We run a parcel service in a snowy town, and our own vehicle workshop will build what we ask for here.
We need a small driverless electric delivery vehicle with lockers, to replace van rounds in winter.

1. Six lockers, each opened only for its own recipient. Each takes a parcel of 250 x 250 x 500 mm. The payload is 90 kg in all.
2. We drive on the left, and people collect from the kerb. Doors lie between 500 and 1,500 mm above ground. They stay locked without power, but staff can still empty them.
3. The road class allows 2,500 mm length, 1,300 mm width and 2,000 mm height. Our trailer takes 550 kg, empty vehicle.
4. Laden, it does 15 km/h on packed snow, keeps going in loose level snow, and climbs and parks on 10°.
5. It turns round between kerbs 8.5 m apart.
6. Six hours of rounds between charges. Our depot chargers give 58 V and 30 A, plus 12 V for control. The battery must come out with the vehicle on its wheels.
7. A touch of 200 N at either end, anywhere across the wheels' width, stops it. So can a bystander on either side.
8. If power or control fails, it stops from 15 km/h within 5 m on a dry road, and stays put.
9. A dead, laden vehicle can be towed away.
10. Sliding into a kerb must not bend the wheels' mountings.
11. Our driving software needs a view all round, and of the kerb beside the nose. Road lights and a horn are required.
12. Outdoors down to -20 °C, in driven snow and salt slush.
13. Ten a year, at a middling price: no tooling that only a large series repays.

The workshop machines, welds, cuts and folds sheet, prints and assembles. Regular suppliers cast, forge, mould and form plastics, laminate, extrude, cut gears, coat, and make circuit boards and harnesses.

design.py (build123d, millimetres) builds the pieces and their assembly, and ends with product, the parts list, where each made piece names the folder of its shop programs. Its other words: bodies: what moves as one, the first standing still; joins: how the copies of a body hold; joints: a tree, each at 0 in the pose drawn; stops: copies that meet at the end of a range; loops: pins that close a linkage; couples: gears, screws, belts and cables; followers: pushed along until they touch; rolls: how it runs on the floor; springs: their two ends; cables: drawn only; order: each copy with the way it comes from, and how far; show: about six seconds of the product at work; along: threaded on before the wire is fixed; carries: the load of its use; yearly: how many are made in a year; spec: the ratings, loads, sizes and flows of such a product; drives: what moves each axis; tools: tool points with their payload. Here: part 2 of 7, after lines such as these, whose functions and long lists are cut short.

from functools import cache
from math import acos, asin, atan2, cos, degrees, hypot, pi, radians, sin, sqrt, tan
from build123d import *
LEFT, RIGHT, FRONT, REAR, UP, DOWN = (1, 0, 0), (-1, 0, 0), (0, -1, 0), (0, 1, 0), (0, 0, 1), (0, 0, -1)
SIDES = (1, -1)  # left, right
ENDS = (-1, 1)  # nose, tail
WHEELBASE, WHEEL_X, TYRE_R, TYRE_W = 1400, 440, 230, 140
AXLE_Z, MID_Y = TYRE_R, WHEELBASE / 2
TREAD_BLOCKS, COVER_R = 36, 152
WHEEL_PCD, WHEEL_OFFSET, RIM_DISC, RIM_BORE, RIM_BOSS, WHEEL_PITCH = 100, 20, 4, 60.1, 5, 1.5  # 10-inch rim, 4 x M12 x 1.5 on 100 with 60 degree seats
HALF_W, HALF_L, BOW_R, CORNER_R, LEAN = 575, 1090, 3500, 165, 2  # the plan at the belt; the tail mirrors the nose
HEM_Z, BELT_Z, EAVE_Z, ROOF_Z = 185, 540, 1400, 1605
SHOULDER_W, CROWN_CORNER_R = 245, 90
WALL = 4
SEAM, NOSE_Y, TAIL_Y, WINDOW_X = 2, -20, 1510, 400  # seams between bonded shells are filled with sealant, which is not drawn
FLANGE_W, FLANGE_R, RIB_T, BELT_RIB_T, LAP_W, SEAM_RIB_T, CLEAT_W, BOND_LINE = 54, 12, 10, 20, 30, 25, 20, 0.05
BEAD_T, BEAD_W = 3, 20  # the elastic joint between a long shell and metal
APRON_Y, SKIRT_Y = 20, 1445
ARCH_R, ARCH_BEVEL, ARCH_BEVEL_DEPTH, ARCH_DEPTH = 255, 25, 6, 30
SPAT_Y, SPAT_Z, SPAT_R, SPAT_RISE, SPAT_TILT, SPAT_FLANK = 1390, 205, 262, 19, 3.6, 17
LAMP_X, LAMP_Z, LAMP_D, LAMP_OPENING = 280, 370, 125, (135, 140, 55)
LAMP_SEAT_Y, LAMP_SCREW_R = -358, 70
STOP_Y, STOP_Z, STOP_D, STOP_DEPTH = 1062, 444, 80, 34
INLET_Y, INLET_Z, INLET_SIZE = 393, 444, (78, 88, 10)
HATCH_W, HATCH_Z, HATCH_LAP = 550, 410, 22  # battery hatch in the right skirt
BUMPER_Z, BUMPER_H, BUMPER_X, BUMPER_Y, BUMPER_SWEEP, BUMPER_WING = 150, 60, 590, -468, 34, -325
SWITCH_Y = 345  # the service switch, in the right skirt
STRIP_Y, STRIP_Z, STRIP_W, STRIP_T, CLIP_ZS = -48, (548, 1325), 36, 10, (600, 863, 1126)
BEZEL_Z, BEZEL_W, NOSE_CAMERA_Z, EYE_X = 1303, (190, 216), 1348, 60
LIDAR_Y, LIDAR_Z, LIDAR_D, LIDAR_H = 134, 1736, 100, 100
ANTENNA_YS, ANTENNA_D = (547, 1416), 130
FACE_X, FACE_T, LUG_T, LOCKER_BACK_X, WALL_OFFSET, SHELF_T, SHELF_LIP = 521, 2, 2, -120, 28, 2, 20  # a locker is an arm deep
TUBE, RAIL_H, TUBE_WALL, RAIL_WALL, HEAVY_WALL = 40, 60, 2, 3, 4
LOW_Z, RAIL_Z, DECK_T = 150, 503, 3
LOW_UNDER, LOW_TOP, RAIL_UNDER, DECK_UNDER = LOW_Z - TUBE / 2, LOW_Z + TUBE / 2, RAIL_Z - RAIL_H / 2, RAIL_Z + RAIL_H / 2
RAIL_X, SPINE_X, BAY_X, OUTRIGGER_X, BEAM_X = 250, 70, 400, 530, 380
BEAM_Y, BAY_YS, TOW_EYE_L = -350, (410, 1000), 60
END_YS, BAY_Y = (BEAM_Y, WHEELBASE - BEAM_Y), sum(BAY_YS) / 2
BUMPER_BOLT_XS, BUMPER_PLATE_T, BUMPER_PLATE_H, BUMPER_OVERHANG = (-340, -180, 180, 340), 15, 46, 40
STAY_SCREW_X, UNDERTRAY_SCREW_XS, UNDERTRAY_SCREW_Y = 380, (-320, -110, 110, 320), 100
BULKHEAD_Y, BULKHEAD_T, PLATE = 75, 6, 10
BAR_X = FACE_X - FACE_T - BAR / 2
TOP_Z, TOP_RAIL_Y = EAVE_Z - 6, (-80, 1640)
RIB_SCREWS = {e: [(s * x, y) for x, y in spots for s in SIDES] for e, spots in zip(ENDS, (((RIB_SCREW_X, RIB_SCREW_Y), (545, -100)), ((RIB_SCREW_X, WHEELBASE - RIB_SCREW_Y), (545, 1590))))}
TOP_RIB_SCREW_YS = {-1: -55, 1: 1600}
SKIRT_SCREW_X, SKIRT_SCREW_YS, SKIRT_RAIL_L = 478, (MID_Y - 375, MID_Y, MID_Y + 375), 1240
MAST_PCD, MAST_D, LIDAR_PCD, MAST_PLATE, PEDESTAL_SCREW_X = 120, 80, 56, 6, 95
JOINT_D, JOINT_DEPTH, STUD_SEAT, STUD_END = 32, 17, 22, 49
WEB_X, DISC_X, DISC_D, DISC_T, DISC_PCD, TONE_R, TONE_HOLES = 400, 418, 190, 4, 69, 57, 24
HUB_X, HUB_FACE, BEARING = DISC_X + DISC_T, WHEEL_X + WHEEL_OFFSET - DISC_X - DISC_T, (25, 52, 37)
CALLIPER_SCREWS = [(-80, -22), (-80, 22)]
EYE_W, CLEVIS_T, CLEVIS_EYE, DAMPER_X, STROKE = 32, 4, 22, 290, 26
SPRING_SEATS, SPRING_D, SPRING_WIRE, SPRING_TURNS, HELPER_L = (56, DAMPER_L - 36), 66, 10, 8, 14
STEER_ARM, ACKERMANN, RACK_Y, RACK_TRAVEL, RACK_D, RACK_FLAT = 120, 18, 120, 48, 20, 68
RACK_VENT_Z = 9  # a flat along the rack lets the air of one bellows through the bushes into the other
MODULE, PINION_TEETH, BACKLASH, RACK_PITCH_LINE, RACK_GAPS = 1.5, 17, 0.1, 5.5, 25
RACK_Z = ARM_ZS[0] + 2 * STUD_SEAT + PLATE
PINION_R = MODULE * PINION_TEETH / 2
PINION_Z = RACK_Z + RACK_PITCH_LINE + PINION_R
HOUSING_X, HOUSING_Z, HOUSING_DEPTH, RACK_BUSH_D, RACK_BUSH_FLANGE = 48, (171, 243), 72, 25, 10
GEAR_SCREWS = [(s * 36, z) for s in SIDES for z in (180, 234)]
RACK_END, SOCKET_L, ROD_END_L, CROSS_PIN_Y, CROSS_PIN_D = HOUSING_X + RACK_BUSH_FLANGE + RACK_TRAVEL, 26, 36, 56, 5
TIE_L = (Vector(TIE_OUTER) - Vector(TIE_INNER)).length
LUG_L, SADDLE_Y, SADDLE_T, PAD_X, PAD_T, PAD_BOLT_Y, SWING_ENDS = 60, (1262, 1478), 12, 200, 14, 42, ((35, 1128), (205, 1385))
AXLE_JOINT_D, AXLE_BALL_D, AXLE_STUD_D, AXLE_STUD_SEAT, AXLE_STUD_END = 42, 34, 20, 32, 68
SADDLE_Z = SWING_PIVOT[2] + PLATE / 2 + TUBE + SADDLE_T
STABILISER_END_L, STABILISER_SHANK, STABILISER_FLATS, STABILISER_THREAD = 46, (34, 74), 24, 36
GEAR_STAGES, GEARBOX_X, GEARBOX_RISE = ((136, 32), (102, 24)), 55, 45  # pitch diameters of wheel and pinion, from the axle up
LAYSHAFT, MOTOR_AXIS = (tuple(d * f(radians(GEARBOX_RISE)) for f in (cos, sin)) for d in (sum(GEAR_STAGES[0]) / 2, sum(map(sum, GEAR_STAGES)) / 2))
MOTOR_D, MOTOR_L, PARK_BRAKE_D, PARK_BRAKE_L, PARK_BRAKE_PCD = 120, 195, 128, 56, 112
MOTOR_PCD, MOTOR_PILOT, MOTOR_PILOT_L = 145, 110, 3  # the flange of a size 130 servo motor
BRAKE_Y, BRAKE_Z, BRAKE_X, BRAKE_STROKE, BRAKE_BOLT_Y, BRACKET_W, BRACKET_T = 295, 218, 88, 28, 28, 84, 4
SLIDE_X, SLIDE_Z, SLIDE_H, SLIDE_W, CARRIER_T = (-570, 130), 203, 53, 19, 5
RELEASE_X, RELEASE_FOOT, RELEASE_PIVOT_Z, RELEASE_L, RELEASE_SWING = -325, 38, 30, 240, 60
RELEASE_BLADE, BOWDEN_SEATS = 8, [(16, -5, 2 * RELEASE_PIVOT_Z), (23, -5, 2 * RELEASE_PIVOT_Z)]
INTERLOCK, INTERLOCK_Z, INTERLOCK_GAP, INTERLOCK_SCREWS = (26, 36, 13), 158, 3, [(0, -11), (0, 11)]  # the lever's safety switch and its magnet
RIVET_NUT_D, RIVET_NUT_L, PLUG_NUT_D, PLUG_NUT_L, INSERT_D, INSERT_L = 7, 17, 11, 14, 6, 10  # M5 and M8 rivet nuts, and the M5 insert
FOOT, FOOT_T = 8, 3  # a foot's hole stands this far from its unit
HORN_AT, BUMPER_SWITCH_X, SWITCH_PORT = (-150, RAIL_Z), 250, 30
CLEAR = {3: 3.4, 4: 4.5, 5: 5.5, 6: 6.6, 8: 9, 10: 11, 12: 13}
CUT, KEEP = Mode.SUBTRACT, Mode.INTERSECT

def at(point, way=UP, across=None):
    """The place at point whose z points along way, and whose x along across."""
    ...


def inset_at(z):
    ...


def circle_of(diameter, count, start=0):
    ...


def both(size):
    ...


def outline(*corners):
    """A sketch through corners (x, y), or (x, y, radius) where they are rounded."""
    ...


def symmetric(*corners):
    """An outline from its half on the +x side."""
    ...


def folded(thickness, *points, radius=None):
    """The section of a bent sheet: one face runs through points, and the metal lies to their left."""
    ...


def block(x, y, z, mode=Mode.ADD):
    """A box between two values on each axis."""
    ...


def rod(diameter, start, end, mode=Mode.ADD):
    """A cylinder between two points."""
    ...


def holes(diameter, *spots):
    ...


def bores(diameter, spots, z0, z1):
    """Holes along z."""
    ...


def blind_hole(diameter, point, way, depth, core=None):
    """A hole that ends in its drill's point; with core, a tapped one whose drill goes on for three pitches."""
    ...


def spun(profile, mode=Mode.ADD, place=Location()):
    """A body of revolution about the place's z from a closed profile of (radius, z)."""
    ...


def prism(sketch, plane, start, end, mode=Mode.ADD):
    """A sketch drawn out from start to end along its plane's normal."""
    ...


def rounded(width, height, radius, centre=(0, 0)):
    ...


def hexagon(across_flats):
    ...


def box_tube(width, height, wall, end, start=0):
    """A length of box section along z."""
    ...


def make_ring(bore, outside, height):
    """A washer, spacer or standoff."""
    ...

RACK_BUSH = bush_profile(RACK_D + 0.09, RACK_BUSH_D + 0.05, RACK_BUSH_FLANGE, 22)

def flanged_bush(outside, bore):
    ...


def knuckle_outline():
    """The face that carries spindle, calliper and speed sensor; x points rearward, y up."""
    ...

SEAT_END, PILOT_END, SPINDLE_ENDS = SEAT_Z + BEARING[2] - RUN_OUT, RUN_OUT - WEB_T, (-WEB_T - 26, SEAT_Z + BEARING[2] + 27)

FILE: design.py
def make_damper_ball():
    with BuildPart() as ball:
        Sphere(10)
        rod(12.5, (0, 0, -EYE_W / 2), (0, 0, EYE_W / 2))
        bores(10.1, [(0, 0)], *both(EYE_W))
    return ball.part


def make_damper_spring():
    """Fitted length, with ground ends; the empty vehicle squeezes it by 16, and the threaded seat sets the ride height.
    The four hold the body with 20 kN m a radian in roll: laden, it leans 7 degrees per g, and the payload takes 9 of the wheels' travel."""
    length = SPRING_SEATS[1] - SPRING_SEATS[0]
    coil = Helix(length / SPRING_TURNS, length / SPRING_TURNS, (SPRING_D - SPRING_WIRE) / 2)
    with BuildPart() as turn:
        with BuildSketch(Plane(coil @ 0, z_dir=coil % 0)):
            Circle(SPRING_WIRE / 2)
        sweep(path=coil, is_frenet=True)
    with BuildPart() as spring:
        with Locations(*[(0, 0, k * length / SPRING_TURNS) for k in range(SPRING_TURNS)]):
            add(turn.part)
        block(both(SPRING_D), both(SPRING_D), (0, length), KEEP)
    return spring.part


def make_helper_spring():
    """Flat wire, shut solid at ride height; it opens in the last 10 of rebound and keeps the main spring seated. Its turns are not drawn"""
    return make_ring(SPRING_D - 2 * SPRING_WIRE, SPRING_D, HELPER_L)


def make_swing_tube():
    with BuildPart() as tube:
        box_tube(TUBE, TUBE, HEAVY_WALL, (Vector(SWING_ENDS[1]) - Vector(SWING_ENDS[0])).length)
    return tube.part


def make_swing_nose():
    with BuildPart() as plate:
        with BuildSketch():
            add(symmetric((26, -34, 24), (122, 125, 12)))
            holes(AXLE_JOINT_D, (0, 0))
        extrude(amount=PLATE / 2, both=True)
    return plate.part


def make_swing_saddle():
    """Takes the axle's pad and the damper's clevis; the origin is under the axle."""
    front, rear = (y - WHEELBASE for y in SADDLE_Y)
    with BuildPart() as plate:
        with BuildSketch():
            add(outline((-105, front, 10), (78, front, 10), (78, rear, 5), (-28, rear, 10), (-28, -10, 30)))
            holes(10, (0, -PAD_BOLT_Y), (0, PAD_BOLT_Y))
        extrude(amount=SADDLE_T / 2, both=True)
    return plate.part


LINK_FLATS, LINK_THREAD = 19, 30


def link_rod(length, flats=LINK_FLATS, d=12, depth=LINK_THREAD):
    """Hexagon bar, tapped at both ends."""
    core = {12: 10.2, 16: 14}[d]
    with BuildPart() as link:
        prism(hexagon(flats), Plane.XY, 0, length)
        blind_hole(d, (0, 0, 0), UP, depth, core)
        blind_hole(d, (0, 0, length), DOWN, depth, core)
    return link.part


def make_tie_rod():
    return link_rod(TIE_L - STUD_SEAT - ROD_END_L)


def make_stabiliser_rod():
    return link_rod(2 * (RAIL_X - STABILISER_END_L), STABILISER_FLATS, 16, STABILISER_THREAD)


# ---------------------------------------------------------------- steering gear
# Housing and pinion have their z along the pinion, rearward from the bulkhead's back; the housing's y points down.

GEAR_Y = BULKHEAD_Y + BULKHEAD_T
PINION_BEARING = (15, 32, 9)  # 6002
PINION_BORE, PINION_SEAT, TEETH_Z = PINION_BEARING[1] + 0.01, 65, (27, 51)
HOUSING_SEAT = PINION_SEAT + 0.15  # the outer rings slide in, and the bulkhead shuts them in with this end play
JOURNAL_R, PINION_TIP_R = PINION_BEARING[0] / 2 + 0.005, PINION_R + MODULE
PINION_FRONT = [(6.5, -35), (6.99, -34.5), (6.99, -1), (JOURNAL_R, 0), (JOURNAL_R, 9), (9.5, 9), (9.5, TEETH_Z[0] - 1), (10.5, TEETH_Z[0]), (PINION_TIP_R, TEETH_Z[0])]
PINION_REAR = [(7, PINION_SEAT), (JOURNAL_R, PINION_SEAT - 0.5), (JOURNAL_R, PINION_SEAT - 9), (9.5, PINION_SEAT - 9), (9.5, TEETH_Z[1] + 1), (10.5, TEETH_Z[1]), (PINION_TIP_R, TEETH_Z[1])]
RACK_THREAD, RACK_PITCH = 19, pi * MODULE
HOUSING_SCREWS = [(x, PINION_Z - z) for x, z in GEAR_SCREWS]
HOUSING_CORNER_R = 11
END_CAP_D, END_CAP_L, END_CAP_WALL = 26, 6.5, 1.5  # through the cap's seat, an anvil of 20 backs the rear inner ring while the pinion is pressed in


def make_steering_housing():
    top, bottom = (PINION_Z - z for z in reversed(HOUSING_Z))
    bore, cap = PINION_BORE / 2, END_CAP_D / 2
    with BuildPart() as housing:
        with BuildSketch():
            add(rounded(2 * HOUSING_X, bottom - top, HOUSING_CORNER_R, (0, (top + bottom) / 2)))
            holes(CLEAR[6], *HOUSING_SCREWS)
        extrude(amount=HOUSING_DEPTH)
        spun([(0, 0), (bore + 0.5, 0), (bore, 0.5), (bore, HOUSING_SEAT), (cap, HOUSING_SEAT), (cap, HOUSING_DEPTH - 0.5), (cap + 0.5, HOUSING_DEPTH), (0, HOUSING_DEPTH)], CUT)
        seat = RACK_BUSH_D / 2
        spun([(0, -HOUSING_X), (seat + 0.5, -HOUSING_X), (seat, 0.5 - HOUSING_X), (seat, HOUSING_X - 0.5), (seat + 0.5, HOUSING_X), (0, HOUSING_X)], CUT,
             at((0, PINION_Z - RACK_Z, RACK_Y - GEAR_Y), LEFT))
    return housing.part


def make_housing_cap():
    """A steel cup in a rubber skin that is 0.2 over its seat; it goes in flush, the open side first."""
    r, inside = END_CAP_D / 2 + 0.1, END_CAP_D / 2 - END_CAP_WALL
    with BuildPart() as cap:
        spun([(0, 0), (r, 0), (r, 1 - END_CAP_L), (r - 0.5, -END_CAP_L), (inside, -END_CAP_L), (inside, -END_CAP_WALL), (0, -END_CAP_WALL)])
    return cap.part


def tooth_gap():
    """One gap of the pinion, between involute flanks, about +y."""
    base, root = PINION_R * cos(radians(20)), PINION_R - 1.25 * MODULE
    involute = lambda r: tan(acos(base / r)) - acos(base / r)
    half = lambda r: (RACK_PITCH / 2 + BACKLASH) / (2 * PINION_R) - involute(PINION_R) + involute(max(r, base))
    flank = lambda s, radii: [(s * r * sin(half(r)), r * cos(half(r))) for r in radii]
    radii = [base + (PINION_TIP_R + 0.3 - base) * k / 4 for k in range(5)]
    with BuildSketch() as gap:
        with BuildLine():
            for s in SIDES:
                Spline(*flank(s, radii))
            Polyline(*flank(1, [base, root]), *flank(-1, [root, base]))
            Line(*flank(1, radii[-1:]), *flank(-1, radii[-1:]))
        make_face()
    return gap.sketch


def make_pinion():
    with BuildPart() as pinion:
        spun([(0, PINION_FRONT[0][1]), *PINION_FRONT, *reversed(PINION_REAR), (0, PINION_SEAT)])
        with BuildSketch(Plane.XY.offset(TEETH_Z[0])):
            with PolarLocations(0, PINION_TEETH, 180 / PINION_TEETH):
                add(tooth_gap())
        extrude(amount=TEETH_Z[1] - TEETH_Z[0], mode=CUT)
        rod(CROSS_PIN_D, (-10, 0, CROSS_PIN_Y - GEAR_Y), (10, 0, CROSS_PIN_Y - GEAR_Y), CUT)
    return pinion.part


def make_rack():
    tip, root = RACK_PITCH_LINE + MODULE, RACK_PITCH_LINE - 1.25 * MODULE
    half = lambda z: (RACK_PITCH / 2 + BACKLASH) / 2 + (z - RACK_PITCH_LINE) * tan(radians(20))
    with BuildPart() as rack:
        rod(RACK_D - 0.05, (-RACK_END, 0, 0), (RACK_END, 0, 0))
        block(both(RACK_END), both(RACK_D), (RACK_VENT_Z, RACK_D), CUT)
        block(both(RACK_FLAT), both(RACK_D), (tip, RACK_D), CUT)
        with BuildSketch(Plane.XZ):
            with GridLocations(RACK_PITCH, 0, RACK_GAPS, 1):
                add(symmetric((half(root), root), (half(tip + 0.2), tip + 0.2)))
        extrude(amount=RACK_D, both=True, mode=CUT)
        for s in SIDES:
            blind_hole(12, (s * RACK_END, 0, 0), (-s, 0, 0), RACK_THREAD, 10.2)
    return rack.part


def make_rack_bush():
    return flanged_bush(*RACK_BUSH)


BELLOWS_X, BELLOWS_FOLDS, CUFF = (HOUSING_X + 1, RACK_END + SOCKET_L + 1), 6, 8


def make_rack_bellows():
    """From the flange of the rack's bush to the end of its ball joint; a clamp holds each cuff."""
    length = BELLOWS_X[1] - BELLOWS_X[0]
    step = (length - 2 * CUFF - 6) / (2 * BELLOWS_FOLDS)
    folds = [(27 if k % 2 else 17, CUFF + 3 + k * step) for k in range(2 * BELLOWS_FOLDS + 1)]
    inside = [(15.5, 0), (15.5, CUFF), *folds, (15.5, length - CUFF), (15.5, length)]
    with BuildPart() as bellows:
        spun([*inside, *[(r + 1.5, z) for r, z in reversed(inside)]])
        for z in (1, length - CUFF + 1):
            spun([(16.5, z), (17.8, z), (17.8, z + CUFF - 2), (16.5, z + CUFF - 2)])
    return bellows.part


def make_bearing_ring(size, outer):
    """One ring of a sealed ball bearing (bore, outside, width); the outer one includes balls and seals."""
    (bore, outside, width), split = size, (0.68 * size[0] + 0.32 * size[1]) / 2
    race = [(split + 0.1 * outer + r, width * z) for r, z in ((0, 0), (0, 0.3), (-1, 0.4), (-1, 0.6), (0, 0.7), (0, 1))]
    with BuildPart() as ring:
        spun([*race, *[((outside if outer else bore) / 2, z) for z in (width, 0)]])
    return ring.part


def make_universal_joint():
    """A double joint, bored 14, with a cross pin at each end; its middle slides to suit the bulkheads' spacing, but is drawn solid"""
    half = CROSS_PIN_Y + 10
    with BuildPart() as joint:
        rod(25, (0, 0, -half), (0, 0, half))
        for e in ENDS:
            spun([(8, e * 24), (13, e * 20), (13, e * 36), (8, e * 32)], CUT)
            rod(9, (0, -12, e * 28), (0, 12, e * 28))
            rod(9, (-12, 0, e * 28), (12, 0, e * 28))
            bores(14, [(0, 0)], e * (half - 21), e * half)
            rod(CROSS_PIN_D, (-13, 0, e * CROSS_PIN_Y), (13, 0, e * CROSS_PIN_Y), CUT)
    return joint.part


def make_steering_motor():
    """Worm gearbox with its servo motor standing upright and the angle sensor on the front; z points forward from the flange, y up."""
    screws = [(x, z - PINION_Z) for x, z in GEAR_SCREWS]
    with BuildPart() as case:
        prism(rounded(92, 72, 9, (0, sum(z for _, z in screws) / 4)), Plane.XY, 0, 8)
        prism(rounded(58, 78, 12), Plane.XY, 8, 74)
        rod(44, (0, 0, 74), (0, 0, 96))
        rod(30, (15, -44, 44), (15, 44, 44))
        prism(rounded(60, 60, 7, (15, 44)), Plane.XZ, -160, -44)
        rod(52, (15, 160, 44), (15, 186, 44))
        block((-31, -15), (120, 150), (32, 56))
        bores(CLEAR[6], screws, 0, 8)
        bores(20.1, [(0, 0)], 0, 60)
    return case.part


def make_steering_output():
    with BuildPart() as shaft:
        spun([(0, -35), (6.5, -35), (6.99, -34.5), (6.99, 0), (10, 0), (10, 59.9), (0, 59.9)])
        rod(CROSS_PIN_D, (-10, 0, CROSS_PIN_Y - GEAR_Y), (10, 0, CROSS_PIN_Y - GEAR_Y), CUT)
    return shaft.part


# ---------------------------------------------------------------- hubs, brakes and wheels; their z points out along the axle

HUB_L, HUB_LIP_D, DISC_THREAD, KEYWAY = HUB_FACE + 8, 44, 16, (8, 15.8)  # keyway to DIN 6885
HUB_SEAT_D = BEARING[1] - 0.04
HUB_INNER = [(42, 0), (43, 1), (43, HUB_FACE - 12), (61, HUB_FACE - 12), (62, HUB_FACE - 11)]
SPIGOT_R = (RIM_BORE - 0.1) / 2
HUB_OUTER = [(SPIGOT_R - 1, HUB_L), (SPIGOT_R, HUB_L - 1), (SPIGOT_R, HUB_FACE), (61, HUB_FACE), (62, HUB_FACE - 1)]


def hub_bore(diameter):
    return [(diameter / 2 + 0.5, 0), (diameter / 2, 0.5), (diameter / 2, BEARING[2]), (HUB_LIP_D / 2, BEARING[2]), (HUB_LIP_D / 2, HUB_L)]


def hub(bore):
    spun([*HUB_INNER, *reversed(HUB_OUTER), *reversed(hub_bore(bore))])
    bores(12, circle_of(WHEEL_PCD, 4), HUB_FACE - 12, HUB_FACE)
    for x, y in circle_of(DISC_PCD, 4, 45):
        blind_hole(8, (x, y, 0), UP, DISC_THREAD, 6.8)


def make_front_hub():
    """The bearing is pressed in, and the brake disc shuts it in."""
    with BuildPart() as part:
        hub(HUB_SEAT_D)
    return part.part


def make_rear_hub():
    with BuildPart() as part:
        hub(BEARING[0])
        block((0, KEYWAY[1]), both(KEYWAY[0] / 2), (0, HUB_L), CUT)
    return part.part


def make_brake_disc():
    """The outer ring of holes is counted by the speed sensor."""
    with BuildPart() as disc:
        with BuildSketch():
            Circle(DISC_D / 2)
            holes(46, (0, 0))
            holes(CLEAR[8], *circle_of(DISC_PCD, 4, 45))
            holes(7, *circle_of(2 * TONE_R, TONE_HOLES))
        extrude(amount=DISC_T)
    return disc.part


def make_calliper():
    """Two pistons and their pads, astride the disc; x points out from the knuckle's face, the origin is on the axle."""
    disc = DISC_X - WEB_X
    with BuildPart() as calliper:
        revolve(outline((0, -68), (40, -68, 4), (40, -106, 6), (0, -106)).rotate(Axis.X, -24), Axis.X, 48)
        rod(30, (38, -86, 0), (44, -86, 0))
        rod(DISC_D + 4, (disc - 0.2, 0, 0), (disc + DISC_T + 0.2, 0, 0), CUT)
        for y, z in CALLIPER_SCREWS:
            rod(8, (0, y, z), (14, y, z), CUT)
        rod(10, (0, -100, 0), (-12, -100, 0))
    return calliper.part


def make_speed_sensor(seat):
    """Screws through a plate of that thickness, and ends 1 short of the disc."""
    with BuildPart() as sensor:
        rod(8, (0, 0, 0), (0, 0, DISC_X - WEB_X + seat - 1))
        prism(hexagon(13), Plane.XY, -10, 0)
    return sensor.part


RIM_OUTSIDE = [(141, -58), (141, -55), (127, -55), (127, -30), (116, -18), (116, 22), (127, 30), (127, 33), (128.5, 35), (128.5, 39), (127, 41), (127, 55), (141, 55), (141, 58)]
WHEEL_SEAT_Z, WHEEL_CONE = WHEEL_OFFSET + RIM_DISC + RIM_BOSS, [(7, -4 / tan(radians(30))), (11, 0)]
WHEEL_BOLT_END = WHEEL_CONE[0][1] - 18


def make_rim():
    """The groove under the bead hump holds the cover. The bolts' seats are raised and hollow beneath, so that they spring."""
    inside = [(124, 58), (124, 40), (125.5, 39), (125.5, 35), (124, 33), (124, 31.5), (113, WHEEL_OFFSET + RIM_DISC), (RIM_BORE / 2, WHEEL_OFFSET + RIM_DISC), (RIM_BORE / 2, WHEEL_OFFSET),
              (113, WHEEL_OFFSET), (113, -19), (124, -31), (124, -58)]
    with BuildPart() as rim:
        spun([*RIM_OUTSIDE, *inside])
        for x, y in circle_of(WHEEL_PCD, 4):
            spun([(0, -RIM_BOSS), (18, -RIM_BOSS), (13, 0), (0, 0)], place=Pos(x, y, WHEEL_SEAT_Z))
            spun([(0, -RIM_BOSS - RIM_DISC), (11, -RIM_BOSS - RIM_DISC), *WHEEL_CONE, (0, 0)], CUT, Pos(x, y, WHEEL_SEAT_Z))
        rod(9, (0, 114, WHEEL_OFFSET + 2), (0, 100, 56))  # valve
    return rim.part


def make_wheel_bolt():
    with BuildPart() as bolt:
        spun([(0, WHEEL_BOLT_END), (5, WHEEL_BOLT_END), (6, WHEEL_BOLT_END + 1), (6, WHEEL_CONE[0][1]), *WHEEL_CONE, (11, 3), (0, 3)])
        prism(hexagon(17), Plane.XY, 3, 15)
    return bolt.part


def make_tyre():
    half = TYRE_W / 2
    grooves = [(TYRE_R - depth, z + step) for z in (22, -22) for depth, step in ((0, 4), (7, 3), (7, -3), (0, -4))]
    wall = [(127, 42), (127, 55), (142, 55), (172, half + 2, 50), (TYRE_R, half - 4, 20)]
    cavity = [(TYRE_R - 16, half - 14, 16), (172, half - 7, 40), (146, 46)]
    mirrored = lambda points: [(p[0], -p[1], *p[2:]) for p in reversed(points)]
    with BuildPart() as tyre:
        spun([*wall, *grooves, *mirrored(wall), *mirrored(cavity), *cavity])
        for s in SIDES:
            with BuildSketch(Plane.XY.offset(s * 22)):
                with PolarLocations(TYRE_R, TREAD_BLOCKS, s * 90 / TREAD_BLOCKS):
                    Rectangle(12, 8)
            extrude(amount=s * half, mode=CUT)
    return tyre.part


COVER_FINGERS, FINGER_Z = 24, (35.5, 69)


def make_wheel_cover():
    """A plain disc that rests on the rim's flange. Its skirt is slit into fingers, whose beads snap into the rim: about 65 N on and 95 N off.
    A notch behind its edge takes a lever"""
    skirt = [(123.9, 70.6), (123.9, 40.1), (124.8, 38.8), (124.8, 38), (123.6, FINGER_Z[0]), (121.9, FINGER_Z[0]), (121.9, 70.7)]
    with BuildPart() as cover:
        spun([(0, 76), (60, 75.5), (128, 73), (134, 70), (COVER_R - 4, 69.5), (COVER_R, 66), (COVER_R, 63), (COVER_R - 2.5, 63), (COVER_R - 5, 67), (138, 67.3), (138, 58), (135, 58),
              (135, 67.3), (127, 70.5), *skirt, (60, 73), (0, 73.5)])
        with BuildSketch(Plane.XY.offset(FINGER_Z[0])):
            with PolarLocations(123, COVER_FINGERS):
                Rectangle(6, 2)
        extrude(amount=FINGER_Z[1] - FINGER_Z[0], mode=CUT)
        block(both(9), (COVER_R - 8, COVER_R), (63, 65.5), CUT)
    return cover.part


def make_brake_cylinder():
    """Ball-screw cylinder with its servo motor folded back above it; z points back from the flange, y up.
    A magnet keeps the spring in its barrel cocked; without current the spring drives the rod out. A Bowden cable at the back draws it in by hand."""
    with BuildPart() as case:
        prism(rounded(76, 50, 8), Plane.XY, 0, 14)
        rod(44, (0, 0, 14), (0, 0, 20))
        rod(64, (0, 0, 20), (0, 0, 125))
        rod(12, (0, 0, 150), (0, 0, 162))
        prism(rounded(68, 116, 14, (0, 24)), Plane.XY, 125, 150)
        rod(52, (0, 54, 30), (0, 54, 125))
        rod(28, (0, 54, 22), (0, 54, 30))
        bores(8, [(s * BRAKE_BOLT_Y, 0) for s in SIDES], 0, 14)
        bores(16.1, [(0, 0)], 0, 90)
    return case.part


def make_brake_rod():
    with BuildPart() as shaft:
        spun([(0, 90), (8, 90), (8, -70), (4, -70), (4, -56), (0, -56)])
    return shaft.part


MASTER_PORTS = (100, 50)  # of the front and the rear circuit


def make_master_cylinder():
    """Tandem cylinder with its reservoir; z points back from the flange, y up."""
    with BuildPart() as body:
        prism(rounded(76, 42, 12), Plane.XY, 0, 14)
        rod(36, (0, 0, 14), (0, 0, 125))
        for z in MASTER_PORTS:
            rod(16, (0, 0, z), (0, 30, z))
            rod(16, (-24, 0, z), (24, 0, z))
        prism(rounded(48, 88, 10, (0, 75)), Plane.XZ, -70, -30)
        rod(36, (0, 70, 75), (0, 82, 75))
        bores(8, [(s * BRAKE_BOLT_Y, 0) for s in SIDES], 0, 14)
        bores(19.1, [(0, 0)], 0, 60 + BRAKE_STROKE)
    return body.part


PUSH_ROD_Z = (70 - 2 * BRAKE_X, 25)  # its shoulder and its tip


def make_master_piston():
    """A lip keeps the push rod's head in its pocket, where it floats with 1.3 of play all round."""
    with BuildPart() as piston:
        spun([(0, 60), (9.5, 60), (9.5, 2), (8, 2), (7, 3), (7, 15), (4.8, 15), (4.8, 17), (7, 17), (7, PUSH_ROD_Z[1]), (0, PUSH_ROD_Z[1])])
    return piston.part


def make_push_rod():
    """Screwed into the cylinder's rod; its domed head puts no side load on the piston."""
    shoulder, tip = PUSH_ROD_Z
    with BuildPart() as pusher:
        spun([(0, tip), (5.7, tip, 3), (5.7, tip - 7.9), (3.5, tip - 7.9), (3.5, shoulder + 6), (7, shoulder + 6), (7, shoulder), (4, shoulder), (4, shoulder - 12), (0, shoulder - 12)])
    return pusher.part


def make_release_base():
    """The origin is under the lever's pivot; both Bowden cables end on the post."""
    with BuildPart() as base:
        prism(rounded(2 * RELEASE_FOOT + 16, 18, 4), Plane.XY, 0, FOOT_T)
        prism(symmetric((20, 0), (12, RELEASE_PIVOT_Z + 12, 9)), Plane.XZ, *both(9))
        block((10, 28), both(9), (0, 2 * RELEASE_PIVOT_Z))
        block(both(30), both(RELEASE_BLADE / 2 + 0.1), (FOOT_T, RELEASE_PIVOT_Z + 13), CUT)
        bores(CLEAR[5], [(x, 0) for x in both(RELEASE_FOOT)], 0, FOOT_T)
        rod(8, (0, -9, RELEASE_PIVOT_Z), (0, 9, RELEASE_PIVOT_Z))
    return base.part


def make_release_lever():
    """Pulled out toward the hatch, it frees both spring brakes for towing, and its ratchet holds it."""
    with BuildPart() as lever:
        prism(symmetric((10, RELEASE_PIVOT_Z - 11, 9), (10, RELEASE_PIVOT_Z + RELEASE_L - 90)), Plane.XZ, *both(RELEASE_BLADE / 2))
        rod(24, (0, 0, RELEASE_PIVOT_Z + RELEASE_L - 90), (0, 0, RELEASE_PIVOT_Z + RELEASE_L))
        rod(8.1, (0, -9, RELEASE_PIVOT_Z), (0, 9, RELEASE_PIVOT_Z), CUT)
        for x, z in INTERLOCK_SCREWS:
            rod(4, *[(x, y, INTERLOCK_Z + z) for y in both(RELEASE_BLADE)], CUT)
    return lever.part


def make_interlock_magnet():
    """Rides on the lever; y points up."""
    with BuildPart() as magnet:
        prism(rounded(*INTERLOCK[:2], 2), Plane.XY, 0, INTERLOCK[2])
        bores(CLEAR[4], INTERLOCK_SCREWS, 0, INTERLOCK[2])
    return magnet.part


INTERLOCK_X, INTERLOCK_PLUG = RELEASE_X + INTERLOCK[0] + INTERLOCK_GAP, (0, INTERLOCK[1] / 2 + 10, INTERLOCK[2] / 2)


def make_interlock_switch():
    """Its two contacts are closed only with the lever right home: they are sure to close within 5 of the magnet, and to open at 15, which is 5 degrees of the lever."""
    with BuildPart() as switch:
        add(make_interlock_magnet())
        rod(8, (0, INTERLOCK[1] / 2, INTERLOCK_PLUG[2]), INTERLOCK_PLUG)
    return switch.part


def make_interlock_tab():
    """Welded to the post beside the lever; the switch is screwed on at the origin."""
    root, half = INTERLOCK_X + RAIL_X + TUBE / 2, INTERLOCK[1] / 2 + 2
    with BuildPart() as tab:
        with BuildSketch():
            add(outline((root, -half), (10, -half, 4), (10, half, 4), (root, half)))
            holes(4, *INTERLOCK_SCREWS)
        extrude(amount=-CARRIER_T)
    return tab.part


# ---------------------------------------------------------------- drive axle; z runs along the axle to the left, x rearward, y up

AXLE_PLACE = at((0, WHEELBASE, AXLE_Z), LEFT, REAR)
MOTOR_SCREWS = circle_of(MOTOR_PCD, 4, GEARBOX_RISE + 45)
TERMINAL_R, TERMINAL_ANGLE, TERMINAL_Z = MOTOR_D / 2 + 14, GEARBOX_RISE + 90, 68
RING_GEAR_Z, FIRST_STAGE_Z, CAGE_Z = (-38, -14), (18, 38), 42


def gearbox_outline(wall):
    with BuildSketch() as sketch:
        Circle(GEAR_STAGES[0][0] / 2 + 4 + wall)
        with Locations(LAYSHAFT):
            Circle(GEAR_STAGES[1][0] / 2 + 4 + wall)
        with Locations(MOTOR_AXIS):
            Circle(30 + wall)
    return sketch.sketch


def make_transaxle_case():
    pad = SADDLE_Z - AXLE_Z
    motor_screws = [(MOTOR_AXIS[0] + x, MOTOR_AXIS[1] + y) for x, y in MOTOR_SCREWS]
    with BuildPart() as case:
        prism(gearbox_outline(6), Plane.XY, 4 - GEARBOX_X, GEARBOX_X - 4)
        prism(gearbox_outline(12), Plane.XY, -6, 6)
        rod(MOTOR_PCD + 18, (*MOTOR_AXIS, GEARBOX_X - 13), (*MOTOR_AXIS, GEARBOX_X))
        for s in SIDES:
            spun([(0, s * 45), (48, s * 45), (27, s * 110), (27, s * 350), (33, s * 360), (33, s * WEB_X), (22, s * WEB_X), (22, s * (HUB_X - 11)), (0, s * (HUB_X - 11))])
            prism(knuckle_outline(), Plane.XY, s * (WEB_X - PLATE), s * WEB_X)
            prism(symmetric((55, pad), (55, pad + PAD_T), (28, pad + PAD_T), (24, 0)), Plane.XY, s * (PAD_X - 22), s * (PAD_X + 22))
            for e in ENDS:
                rod(CLEAR[10], (e * PAD_BOLT_Y, pad, s * PAD_X), (e * PAD_BOLT_Y, pad + PAD_T, s * PAD_X), CUT)
            bores(CLEAR[8], CALLIPER_SCREWS, s * (WEB_X - PLATE), s * WEB_X)
            bores(8, [(TONE_R, 0)], s * (WEB_X - PLATE), s * WEB_X)
        prism(gearbox_outline(0), Plane.XY, *both(CAGE_Z + 0.1), CUT)
        bores(BEARING[0] + 0.1, [(0, 0)], *both(HUB_X))
        bores(20.1, [LAYSHAFT], *both(CAGE_Z + 6))
        bores(24.2, [MOTOR_AXIS], 0, GEARBOX_X)
        bores(34.1, [MOTOR_AXIS], CAGE_Z + 2.9, CAGE_Z + 10.1)
        bores(8, motor_screws, GEARBOX_X - 13, GEARBOX_X)
        seat, floor = MOTOR_PILOT / 2, -MOTOR_PILOT_L - 0.5
        spun([(40, 0), (40, floor), (seat, floor), (seat, -0.5), (seat + 0.5, 0)], CUT, Pos(*MOTOR_AXIS, GEARBOX_X))
    return case.part


def make_differential():
    """The cage with its final wheel; the gearbox's teeth are not drawn"""
    with BuildPart() as cage:
        spun([(0, -CAGE_Z), (30, -CAGE_Z), (30, RING_GEAR_Z[0]), (GEAR_STAGES[0][0] / 2 - 0.2, RING_GEAR_Z[0]), (GEAR_STAGES[0][0] / 2 - 0.2, RING_GEAR_Z[1]), (46, RING_GEAR_Z[1]),
              (46, 8), (30, 16), (30, CAGE_Z), (0, CAGE_Z)])
        bores(BEARING[0] + 0.1, [(0, 0)], *both(CAGE_Z))
    return cage.part


def make_layshaft():
    with BuildPart() as shaft:
        rod(20, (0, 0, -CAGE_Z - 5.9), (0, 0, CAGE_Z + 5.9))
        rod(GEAR_STAGES[0][1], (0, 0, RING_GEAR_Z[0]), (0, 0, RING_GEAR_Z[1]))
        rod(GEAR_STAGES[1][0] - 0.4, (0, 0, FIRST_STAGE_Z[0]), (0, 0, FIRST_STAGE_Z[1]))
    return shaft.part


def make_input_pinion():
    """Its splined bore takes the motor's shaft; the splines are drawn as a hexagon"""
    with BuildPart() as pinion:
        rod(GEAR_STAGES[1][1], (0, 0, FIRST_STAGE_Z[0]), (0, 0, GEARBOX_X - 1))
        rod(34, (0, 0, CAGE_Z + 3), (0, 0, CAGE_Z + 10))
        prism(hexagon(13), Plane.XY, GEARBOX_X - 26, GEARBOX_X, CUT)
    return pinion.part


KEY_Z, KEY_SEAT = HUB_X + 17, BEARING[0] / 2 - 4


def make_half_shaft():
    r, end, tip = BEARING[0] / 2 - 0.01, WEB_X + SEAT_END, WEB_X + SPINDLE_ENDS[1]
    with BuildPart() as shaft:
        spun([(0, 8), (r, 8), (r, HUB_X - 10.9), (18, HUB_X - 10.9), (18, HUB_X), (r, HUB_X), (r, end), (8, end), (8, tip - 1), (7, tip), (0, tip)])
        with BuildSketch(Plane((KEY_SEAT, 0, KEY_Z), x_dir=UP, z_dir=LEFT)):
            SlotOverall(32, 8)
        extrude(amount=5, mode=CUT)
    return shaft.part


def make_motor_stator():
    """Finned housing with the windings; z = 0 is its flange, whose pilot centres it on the gearbox."""
    pilot = (MOTOR_PILOT - 0.03) / 2
    with BuildPart() as stator:
        rod(MOTOR_PCD + 18, (0, 0, 0), (0, 0, 10))
        spun([(42, 0), (42, -MOTOR_PILOT_L), (pilot - 0.5, -MOTOR_PILOT_L), (pilot, 0.5 - MOTOR_PILOT_L), (pilot, 0)])
        rod(MOTOR_D, (0, 0, 10), (0, 0, MOTOR_L))
        rod(PARK_BRAKE_D, (0, 0, MOTOR_L - 15), (0, 0, MOTOR_L))
        with BuildSketch(Plane.XY.offset(30)):
            with PolarLocations(MOTOR_D / 2, 20, 9):
                Rectangle(8, 3)
        extrude(amount=MOTOR_L - 50)
        prism(rounded(22, 50, 4, (TERMINAL_R - 11, 0)).rotate(Axis.Z, TERMINAL_ANGLE), Plane.XY, TERMINAL_Z - 28, TERMINAL_Z + 28)
        spun([(0, 0), (10.05, 0), (10.05, 18), (36, 18), (36, MOTOR_L - 18), (10.05, MOTOR_L - 18), (10.05, MOTOR_L), (0, MOTOR_L)], CUT)
        bores(CLEAR[8], MOTOR_SCREWS, 0, 10)
        bores(6, circle_of(PARK_BRAKE_PCD, 3), MOTOR_L - 14, MOTOR_L)
    return stator.part


def make_motor_rotor():
    with BuildPart() as rotor:
        spun([(0, 0), (10, 0), (10, 18.1), (16, 18.1), (16, 30), (35.3, 30), (35.3, MOTOR_L - 30), (16, MOTOR_L - 30), (16, MOTOR_L - 18.1), (10, MOTOR_L - 18.1), (10, MOTOR_L), (0, MOTOR_L)])
        prism(hexagon(12.95), Plane.XY, -24, 0)
        prism(hexagon(12.95), Plane.XY, MOTOR_L, MOTOR_L + PARK_BRAKE_L + 10)
    return rotor.part


def make_parking_brake():
    """Coil body and pressure plates, with the hand release lever and the encoder's cap."""
    with BuildPart() as brake:
        spun([(16, 0), (PARK_BRAKE_D / 2, 0), (PARK_BRAKE_D / 2, PARK_BRAKE_L), (28, PARK_BRAKE_L), (28, PARK_BRAKE_L + 20, 3), (0, PARK_BRAKE_L + 20), (0, PARK_BRAKE_L + 12), (16, PARK_BRAKE_L + 12),
              (16, 16.1), (48, 16.1), (48, 7.9), (16, 7.9)])
        block((60, 100), both(5), (22, 28))
        bores(CLEAR[6], circle_of(PARK_BRAKE_PCD, 3), 0, PARK_BRAKE_L)
    return brake.part


def make_parking_disc():
    with BuildPart() as disc:
        spun([(0, 4), (14, 4), (14, 8), (47, 8), (47, 16), (14, 16), (14, 24), (0, 24)])
        prism(hexagon(13), Plane.XY, 0, 30, CUT)
    return disc.part


# ---------------------------------------------------------------- outer shells; those that wrap round the body lie about the product's origin

FAR = 2000

def plan(z, inset=0, corner=None):
    """The body's outline at height z, inset by so much."""
    inset += inset_at(z)
    w, length, bow = HALF_W - inset, HALF_L - inset, BOW_R - inset
    end = length - bow + sqrt(bow**2 - w**2)
    with BuildSketch() as sketch:
        with BuildLine():
            for e in ENDS:
                ThreePointArc((e * w, MID_Y + e * end), (0, MID_Y + e * length), (-e * w, MID_Y + e * end))
                Line((-e * w, MID_Y + e * end), (-e * w, MID_Y - e * end))
        make_face()
        fillet(sketch.vertices(), corner or CORNER_R - inset)
    return sketch.sketch


@cache
def hull(inset=0, top=EAVE_Z + 40, edge=0):
    """The solid that the leaning walls enclose, up to top, where its edge may be rounded."""
    foot = HEM_Z - 40
    with BuildPart() as solid:
        loft([Pos(0, 0, z) * plan(z, inset) for z in (foot, top)], ruled=True)
        if edge:
            fillet(solid.edges().group_by(Axis.Z)[-1], edge)
    return solid.part


@cache
def dome(inset=0):
    """The solid under roof and nose cap: a quarter ellipse from the eave to the flat crown."""
    eave_corner = CORNER_R - inset_at(EAVE_Z)
    sections = [Pos(0, 0, EAVE_Z - 36) * plan(EAVE_Z - 36, inset)]
    for angle in map(radians, range(0, 91, 10)):
        corner = CROWN_CORNER_R + (eave_corner - CROWN_CORNER_R - inset) * cos(angle)
        sections.append(Pos(0, 0, EAVE_Z + (ROOF_Z - EAVE_Z - inset) * sin(angle)) * plan(EAVE_Z, SHOULDER_W - (SHOULDER_W - inset) * cos(angle), corner))
    with BuildPart() as solid:
        loft(sections)
    return solid.part


def shell(solid, x, y, z):
    """The part of a solid's skin that lies within a box."""
    add(solid(0))
    block(x, y, z, KEEP)
    add(solid(WALL), mode=CUT)


UPPER_Z = (BELT_Z + SEAM, EAVE_Z - SEAM / 2)
MAST_SCREWS = [(x, LIDAR_Y + y) for x, y in circle_of(MAST_PCD, 4, 45)]
PEDESTAL_SCREWS = [(s * PEDESTAL_SCREW_X, LIDAR_Y) for s in SIDES]


def make_nose_cap():
    with BuildPart() as cap:
        shell(dome, both(FAR), (-FAR, NOSE_Y - SEAM / 4), (EAVE_Z + SEAM / 2, FAR))
    return cap.part


def make_roof():
    with BuildPart() as roof:
        shell(dome, both(FAR), (NOSE_Y + SEAM / 4, FAR), (EAVE_Z + SEAM / 2, FAR))
        for diameter, spots in ((24, [(0, LIDAR_Y)]), (CLEAR[6], MAST_SCREWS + PEDESTAL_SCREWS), (16.5, [(0, y) for y in ANTENNA_YS])):
            bores(diameter, spots, ROOF_Z - 10, ROOF_Z + 1)
    return roof.part


def bezel_outline(play=0):
    return symmetric((BEZEL_W[0] / 2 - play, BEZEL_Z + play, 12), (BEZEL_W[1] / 2 - play, EAVE_Z))


def make_end_panel():
    """The dark front window; the tail panel has the same shape."""
    with BuildPart() as panel:
        shell(hull, both(WINDOW_X - SEAM / 4), (-FAR, 0), UPPER_Z)
        prism(bezel_outline(), Plane.XZ, 0, FAR, CUT)
    return panel.part


STRIP_CAP_L, STRIP_LEAD_Z = 50, STRIP_Z[1] + 25


def make_nose_pillar(s=1):
    with BuildPart() as pillar:
        shell(hull, (s * (WINDOW_X + SEAM / 4), s * FAR), (-FAR, NOSE_Y - SEAM / 4), UPPER_Z)
        rod(10, (s * BAR_X, STRIP_Y, STRIP_LEAD_Z), (s * HALF_W, STRIP_Y, STRIP_LEAD_Z), CUT)
    return pillar.part


def make_tail_pillar(s=1):
    with BuildPart() as pillar:
        shell(hull, (s * (WINDOW_X + SEAM / 4), s * FAR), (TAIL_Y, FAR), UPPER_Z)
    return pillar.part


def apron_solid(inset):
    return hull(inset, BELT_Z - inset, FLANGE_R - inset)


def apron(e, edge, arch):
    """An apron as it lies at the nose: its top flange rests on the deck. arch: y, z and radius."""
    with BuildPart() as part:
        shell(apron_solid, both(FAR), (-FAR, edge), (HEM_Z, FAR))
        prism(plan(BELT_Z, FLANGE_W), Plane.XY, BELT_Z - 10, BELT_Z + 1, CUT)
        rod(2 * arch[2], (-FAR, *arch[:2]), (FAR, *arch[:2]), CUT)
        block(both(FAR), (arch[0] - arch[2], arch[0]), (0, arch[1]), CUT)
        for s in SIDES:
            prism(rounded(*LAMP_OPENING, (s * LAMP_X, LAMP_Z)), Plane.XZ, -LAMP_SEAT_Y, FAR, CUT)
        bores(CLEAR[5], [(x, y if e < 0 else WHEELBASE - y) for x, y in RIB_SCREWS[e]], BELT_Z - WALL, BELT_Z)
    return part.part


APRONS = {-1: (APRON_Y - SEAM / 2, (0, AXLE_Z, ARCH_R)), 1: (WHEELBASE - SKIRT_Y - SEAM / 2, (WHEELBASE - SPAT_Y, SPAT_Z, SPAT_R + 3 + SEAM))}


def make_front_apron():
    return apron(-1, *APRONS[-1])


def make_tail_apron():
    return apron(1, *APRONS[1])


def up_flank(z):
    """How far up the leaning flank from the belt a height lies."""
    return (z - BELT_Z) / cos(radians(LEAN))


SKIRT_DEPTH, SKIRT_TRIM_R, ARCH_TRIM_R = FLANGE_W - 1, SPAT_R + 3, ARCH_R - 7


@cache
def skirt_solid(inset=0):
    """The solid under the left skirt, lying flat: x rearward from the front axle, y up from the belt, z out from the flank."""
    slope, back, flank = tan(radians(LEAN)), SKIRT_DEPTH + 20, radians(SPAT_FLANK)
    ledge = lambda z: slope * -z - inset
    spat_edge = SPAT_R - inset * tan(flank / 2)
    arch = [(0, -ARCH_DEPTH - inset), (ARCH_R - 2 + 0.95 * inset, -ARCH_DEPTH - inset, 6 + inset), (ARCH_R + 0.95 * inset, -ARCH_BEVEL_DEPTH - 0.8 * inset, 12 - inset),
            (ARCH_R + ARCH_BEVEL + 0.12 * inset, -inset), (ARCH_R + ARCH_BEVEL + 0.12 * inset, 5), (0, 5)]
    with BuildPart() as solid:
        foot = up_flank(HEM_Z) - 30
        prism(outline((foot, -back), (ledge(-back), -back), (ledge(-inset), -inset, FLANGE_R - inset), (foot, -inset)), Plane.YZ, APRON_Y - 30, SPAT_Y + SPAT_R + 90)
        spun([(0, -inset), (spat_edge, -inset, 14 - inset), (spat_edge + 22 / tan(flank), -22 - inset), (spat_edge + 22 / tan(flank), -30), (0, -30)],
             place=Pos(SPAT_Y, up_flank(SPAT_Z), SPAT_RISE) * Rot(-SPAT_TILT, 0, 0))
        spun(arch, CUT, Pos(0, up_flank(AXLE_Z)))
        block((APRON_Y - 30, FAR), (foot, 10), (-back, 50), KEEP)
    return solid.part


def skirt_scrap():
    """What is trimmed from behind the spat."""
    foot = up_flank(HEM_Z) - 30
    with BuildSketch() as scrap:
        add(outline((SKIRT_Y - SEAM / 2, foot), (FAR, foot), (FAR, 30), (SKIRT_Y - SEAM / 2, 30)))
        holes(2 * SKIRT_TRIM_R, (SPAT_Y, up_flank(SPAT_Z)))
        fillet(scrap.vertices().group_by(Axis.X)[0].sort_by(Axis.Y)[0], 6.5)
    return scrap.sketch


def skirt_features():
    shell(skirt_solid, (APRON_Y + SEAM / 2, FAR), (up_flank(HEM_Z), 20), (-SKIRT_DEPTH, 50))
    prism(skirt_scrap(), Plane.XY, -100, 50, CUT)
    bores(2 * ARCH_TRIM_R, [(0, up_flank(AXLE_Z))], -100, 50)
    bores(STOP_D, [(STOP_Y, up_flank(STOP_Z))], -20, 20)


def make_left_skirt():
    """With the wheel arch, the raised spat over the rear wheel, and openings for stop button and charge inlet."""
    with BuildPart() as skirt:
        skirt_features()
        prism(rounded(*INLET_SIZE, (INLET_Y, up_flank(INLET_Z))), Plane.XY, -20, 20, CUT)
    return skirt.part


HATCH_SCREW_ZS = (HEM_Z + 100, HATCH_Z - 20)
HATCH_SCREWS = [(BAY_Y + e * (HATCH_W + HATCH_LAP) / 2, up_flank(z)) for e in ENDS for z in HATCH_SCREW_ZS]


def hatch_opening():
    return rounded(HATCH_W, 400, 15, (BAY_Y, up_flank(HATCH_Z) - 200))


def make_right_skirt():
    with BuildPart() as skirt:
        skirt_features()
        prism(hatch_opening(), Plane.XY, -20, 20, CUT)
        bores(CLEAR[5], HATCH_SCREWS, -20, 20)
        bores(STOP_D, [(SWITCH_Y, up_flank(STOP_Z))], -20, 20)
        mirror(about=Plane.YZ, mode=Mode.REPLACE)
    return skirt.part


def make_battery_hatch():
    top, foot = up_flank(HATCH_Z) + HATCH_LAP, up_flank(HEM_Z)
    with BuildPart() as hatch:
        with BuildSketch():
            add(rounded(HATCH_W + 2 * HATCH_LAP, top - foot, 12, (0, (top + foot) / 2)))
            holes(CLEAR[5], *[(x - BAY_Y, y) for x, y in HATCH_SCREWS])
        extrude(amount=3)
    return hatch.part


def make_hatch_block():
    """Bonded behind the skirt; it holds the inserts for the hatch's screws."""
    low, high = map(up_flank, HATCH_SCREW_ZS)
    with BuildPart() as strip:
        with BuildSketch():
            add(rounded(HATCH_LAP, high - low + 24, 4, (0, (low + high) / 2)))
            holes(INSERT_D, (0, low), (0, high))
        extrude(amount=-12)
    return strip.part


STAY_W, STAY_BEAD_H, STAY_BEAD_Z, SKIRT_BEAD_Z = 30, 50, HEM_Z + 53, DECK_UNDER - 19


def inside_skirt(z):
    """Where metal lies that is bonded behind the skirt."""
    return (HALF_W - (WALL + BEAD_T) / cos(radians(LEAN)) - inset_at(z), z)


def make_bead(length, width=BEAD_W):
    """Elastic adhesive as cured; small rubber spacers in it set its thickness. At -20 C a skirt's ends shear it by 1.6."""
    with BuildPart() as bead:
        prism(rounded(length, width, 3), Plane.XY, 0, BEAD_T)
    return bead.part


def make_skirt_rail():
    """Bonded along the skirt, whose ledge lies on the deck; its tabs are screwed under the deck, so that the skirt draws off sideways."""
    top, edge = DECK_UNDER, OUTRIGGER_X + 3
    with BuildPart() as rail:
        prism(folded(2, inside_skirt(top - 30), inside_skirt(top), (edge, top), radius=6), Plane.XZ, *both(SKIRT_RAIL_L / 2))
        for y in SKIRT_SCREW_YS:
            prism(outline((edge, y - MID_Y - 15), (edge, y - MID_Y + 15), (SKIRT_SCREW_X - 12, y - MID_Y + 15, 6), (SKIRT_SCREW_X - 12, y - MID_Y - 15, 6)), Plane.XY, top - 2, top)
        bores(CLEAR[6], [(SKIRT_SCREW_X, y - MID_Y) for y in SKIRT_SCREW_YS], top - 2, top)
    return rail.part


def make_skirt_stay():
    """From under the bay to a pad that is bonded to the skirt."""
    under = LOW_UNDER - 2
    with BuildPart() as stay:
        prism(folded(2, (STAY_SCREW_X - 15, under), (BAY_X + 10, under), inside_skirt(HEM_Z + 20), inside_skirt(HEM_Z + 80)), Plane.XZ, *both(STAY_W / 2))
        bores(CLEAR[6], [(STAY_SCREW_X, 0)], 0, LOW_Z)
    return stay.part


RIB_EDGES = {-1: NOSE_Y - WALL, 1: TAIL_Y + WALL}


def rib(e, z, thickness, hole, screws):
    """A horseshoe that is bonded inside window and pillars; z is the height at which it touches them."""
    with BuildPart() as part:
        with BuildSketch():
            add(plan(z, WALL))
            add(plan(z, FLANGE_W - 2), mode=CUT)
            with Locations((0, RIB_EDGES[e] + e * FAR / 2)):
                Rectangle(FAR, FAR, mode=KEEP)
            holes(hole, *screws)
        extrude(amount=thickness)
    return part.part


def make_belt_rib(e):
    """Screws from below draw it onto the apron's flange; with them out, the apron slides off."""
    return rib(e, BELT_Z + BELT_RIB_T, BELT_RIB_T, INSERT_D, RIB_SCREWS[e])


def make_eave_rib(e):
    return rib(e, TOP_Z + RIB_T, RIB_T, CLEAR[5], [(s * BAR_X, TOP_RIB_SCREW_YS[e]) for s in SIDES])


def make_window_cleat():
    """Under the eave rib, beside the camera's bezel: it widens the bond of the window's top edge."""
    with BuildPart() as cleat:
        with BuildSketch():
            add(plan(TOP_Z, WALL))
            add(plan(TOP_Z, WALL + CLEAT_W), mode=CUT)
            add(outline(*[(x, y) for x, ys in ((BEZEL_W[1] / 2 + 15, (0, -FAR)), (WINDOW_X - LAP_W, (-FAR, 0))) for y in ys]), mode=KEEP)
        extrude(amount=RIB_T / 2, both=True)
    return cleat.part


def make_eave_cleat():
    """On top of an eave rib: with it, nose cap and roof are bonded over a width of 13."""
    inset = WALL + 6 * BOND_LINE
    with BuildPart() as cleat:
        with BuildSketch():
            add(plan(TOP_Z + 2 * RIB_T, inset))
            add(plan(TOP_Z + 2 * RIB_T, inset + CLEAT_W), mode=CUT)
            with Locations((0, WHEELBASE - RIB_EDGES[1] - FAR / 2)):
                Rectangle(FAR, FAR, mode=KEEP)
        extrude(amount=RIB_T)
    return cleat.part


def behind_seam(z):
    """The point on the inside of the shells where the window meets the left pillar."""
    return Vector(WINDOW_X, MID_Y - HALF_L + BOW_R - sqrt((BOW_R - WALL - inset_at(z)) ** 2 - WINDOW_X**2 - (LAP_W / 2) ** 2), z)


LAP_ENDS = (behind_seam(BELT_Z + BELT_RIB_T + 1), behind_seam(TOP_Z - 1))


def make_seam_strip():
    """Laps window and pillar from behind, and keeps them flush."""
    with BuildPart() as strip:
        prism(rounded(LAP_W, round((LAP_ENDS[1] - LAP_ENDS[0]).length), 3), Plane.XY, 0, WALL)
    return strip.part


def make_seam_rib():
    """An arch under the seam of nose cap and roof; both are bonded to its edge. y points up."""
    foot, eave, inset = TOP_Z + 2 * RIB_T, HALF_W - inset_at(EAVE_Z), WALL + BOND_LINE
    shoulder = [(eave - SHOULDER_W + (SHOULDER_W - inset) * cos(angle), EAVE_Z + (ROOF_Z - EAVE_Z - inset) * sin(angle)) for angle in map(radians, range(0, 91, 9))]
    with BuildPart() as arch:
        with BuildSketch():
            with BuildLine():
                for k in range(0, len(shoulder) - 1, 2):
                    ThreePointArc(*shoulder[k:k + 3])
                for x, z in (shoulder[0], shoulder[-1]):
                    Line((x, z), (0, z))
                mirror(about=Plane.YZ)
            make_face()
            add(symmetric((FAR, 0), (FAR, foot), (eave - FLANGE_W, foot), (eave - FLANGE_W, ROOF_Z - 45, 140)), mode=CUT)
        extrude(amount=SEAM_RIB_T / 2, both=True)
    return arch.part


def make_pillar_web():
    """Closes the wedge between a leaning pillar and the upright locker side."""
    foot, inside = UPPER_Z[0], lambda z: (HALF_W - WALL - inset_at(z), z)
    with BuildPart() as web:
        prism(outline((FACE_X + 1, foot), inside(foot), inside(TOP_Z), (FACE_X + 1, TOP_Z)), Plane.XY, *both(WALL / 2))
    return web.part


BUMPER_BACK, BUMPER_HOLLOW, BUMPER_RIB = BEAM_Y - TUBE / 2 - BUMPER_PLATE_T, 35, 16
SENSING_D, SENSING_BORE, SENSING_SQUEEZE, SENSING_END, PLUG_L = 12, 9, 2.5, 18, 34  # the tube's end and its plug's tip, from the bumper's flank
TUBE_Y, TUBE_PORT_X, TEE_L, TEE_H = BUMPER_BACK - SENSING_D / 2, BUMPER_SWITCH_X + SWITCH_PORT, 30, 16


def bumper_plan(half, sweep, plate, wing):
    with BuildSketch() as sketch:
        with BuildLine():
            ThreePointArc((-half, BUMPER_Y + sweep), (0, BUMPER_Y), (half, BUMPER_Y + sweep))
            Polyline((half, BUMPER_Y + sweep), (half, wing), (plate + 2, wing), (plate + 2, BUMPER_BACK), (-plate - 2, BUMPER_BACK), (-plate - 2, wing), (-half, wing), (-half, BUMPER_Y + sweep))
        make_face()
        fillet(sketch.vertices().group_by(Axis.Y)[0], 35)
    return sketch.sketch


def bumper(half, wing):
    """A hollow bar of skinned foam, E = 0.5 MPa. Only its two thin lips are bonded to the plate's edges; between them a rib bears on the sensing tube.
    A push of 25 N on the face, or 110 N on a corner, raises the switch's 4 mbar. The slots take the switch's line, and drain it."""
    plate, back = half - BUMPER_OVERHANG, BUMPER_BACK + BUMPER_PLATE_T
    floor, crest = BUMPER_BACK - BUMPER_HOLLOW, BUMPER_BACK - SENSING_D + SENSING_SQUEEZE
    with BuildPart() as foam:
        prism(bumper_plan(half, BUMPER_SWEEP, plate, wing), Plane.XY, *both(BUMPER_H / 2))
        fillet([edge for edge in foam.edges() if abs(edge.center().Z) > BUMPER_H / 2 - 1 and edge.center().Y < wing - 1 and (abs(edge.center().X) > plate + 3 or edge.center().Y < BUMPER_BACK - 1)], 6)
        block(both(plate + 2), (BUMPER_BACK, back), both(BUMPER_H / 2))
        block(both(plate + 2), (floor, back), both(BUMPER_PLATE_H / 2), CUT)
        block(both(half - SENSING_END), (TUBE_Y - SENSING_D, wing), both(BUMPER_RIB / 2), CUT)
        for ends in ((-plate, TUBE_PORT_X - TEE_L / 2), (TUBE_PORT_X + TEE_L / 2, plate)):
            prism(outline((floor, -BUMPER_RIB / 2 - 1), (crest, -BUMPER_RIB / 2, 2), (crest, BUMPER_RIB / 2, 2), (floor, BUMPER_RIB / 2 + 1)), Plane.YZ, *ends)
        block((TUBE_PORT_X - 5, TUBE_PORT_X + 5), (BUMPER_BACK - SENSING_D, back), both(BUMPER_H), CUT)
        for s in SIDES:
            rod(SENSING_BORE, (s * half, TUBE_Y, 0), (s * (half - SENSING_END), TUBE_Y, 0), CUT)
    return foam.part


def make_front_bumper():
    return bumper(BUMPER_X, BUMPER_WING)
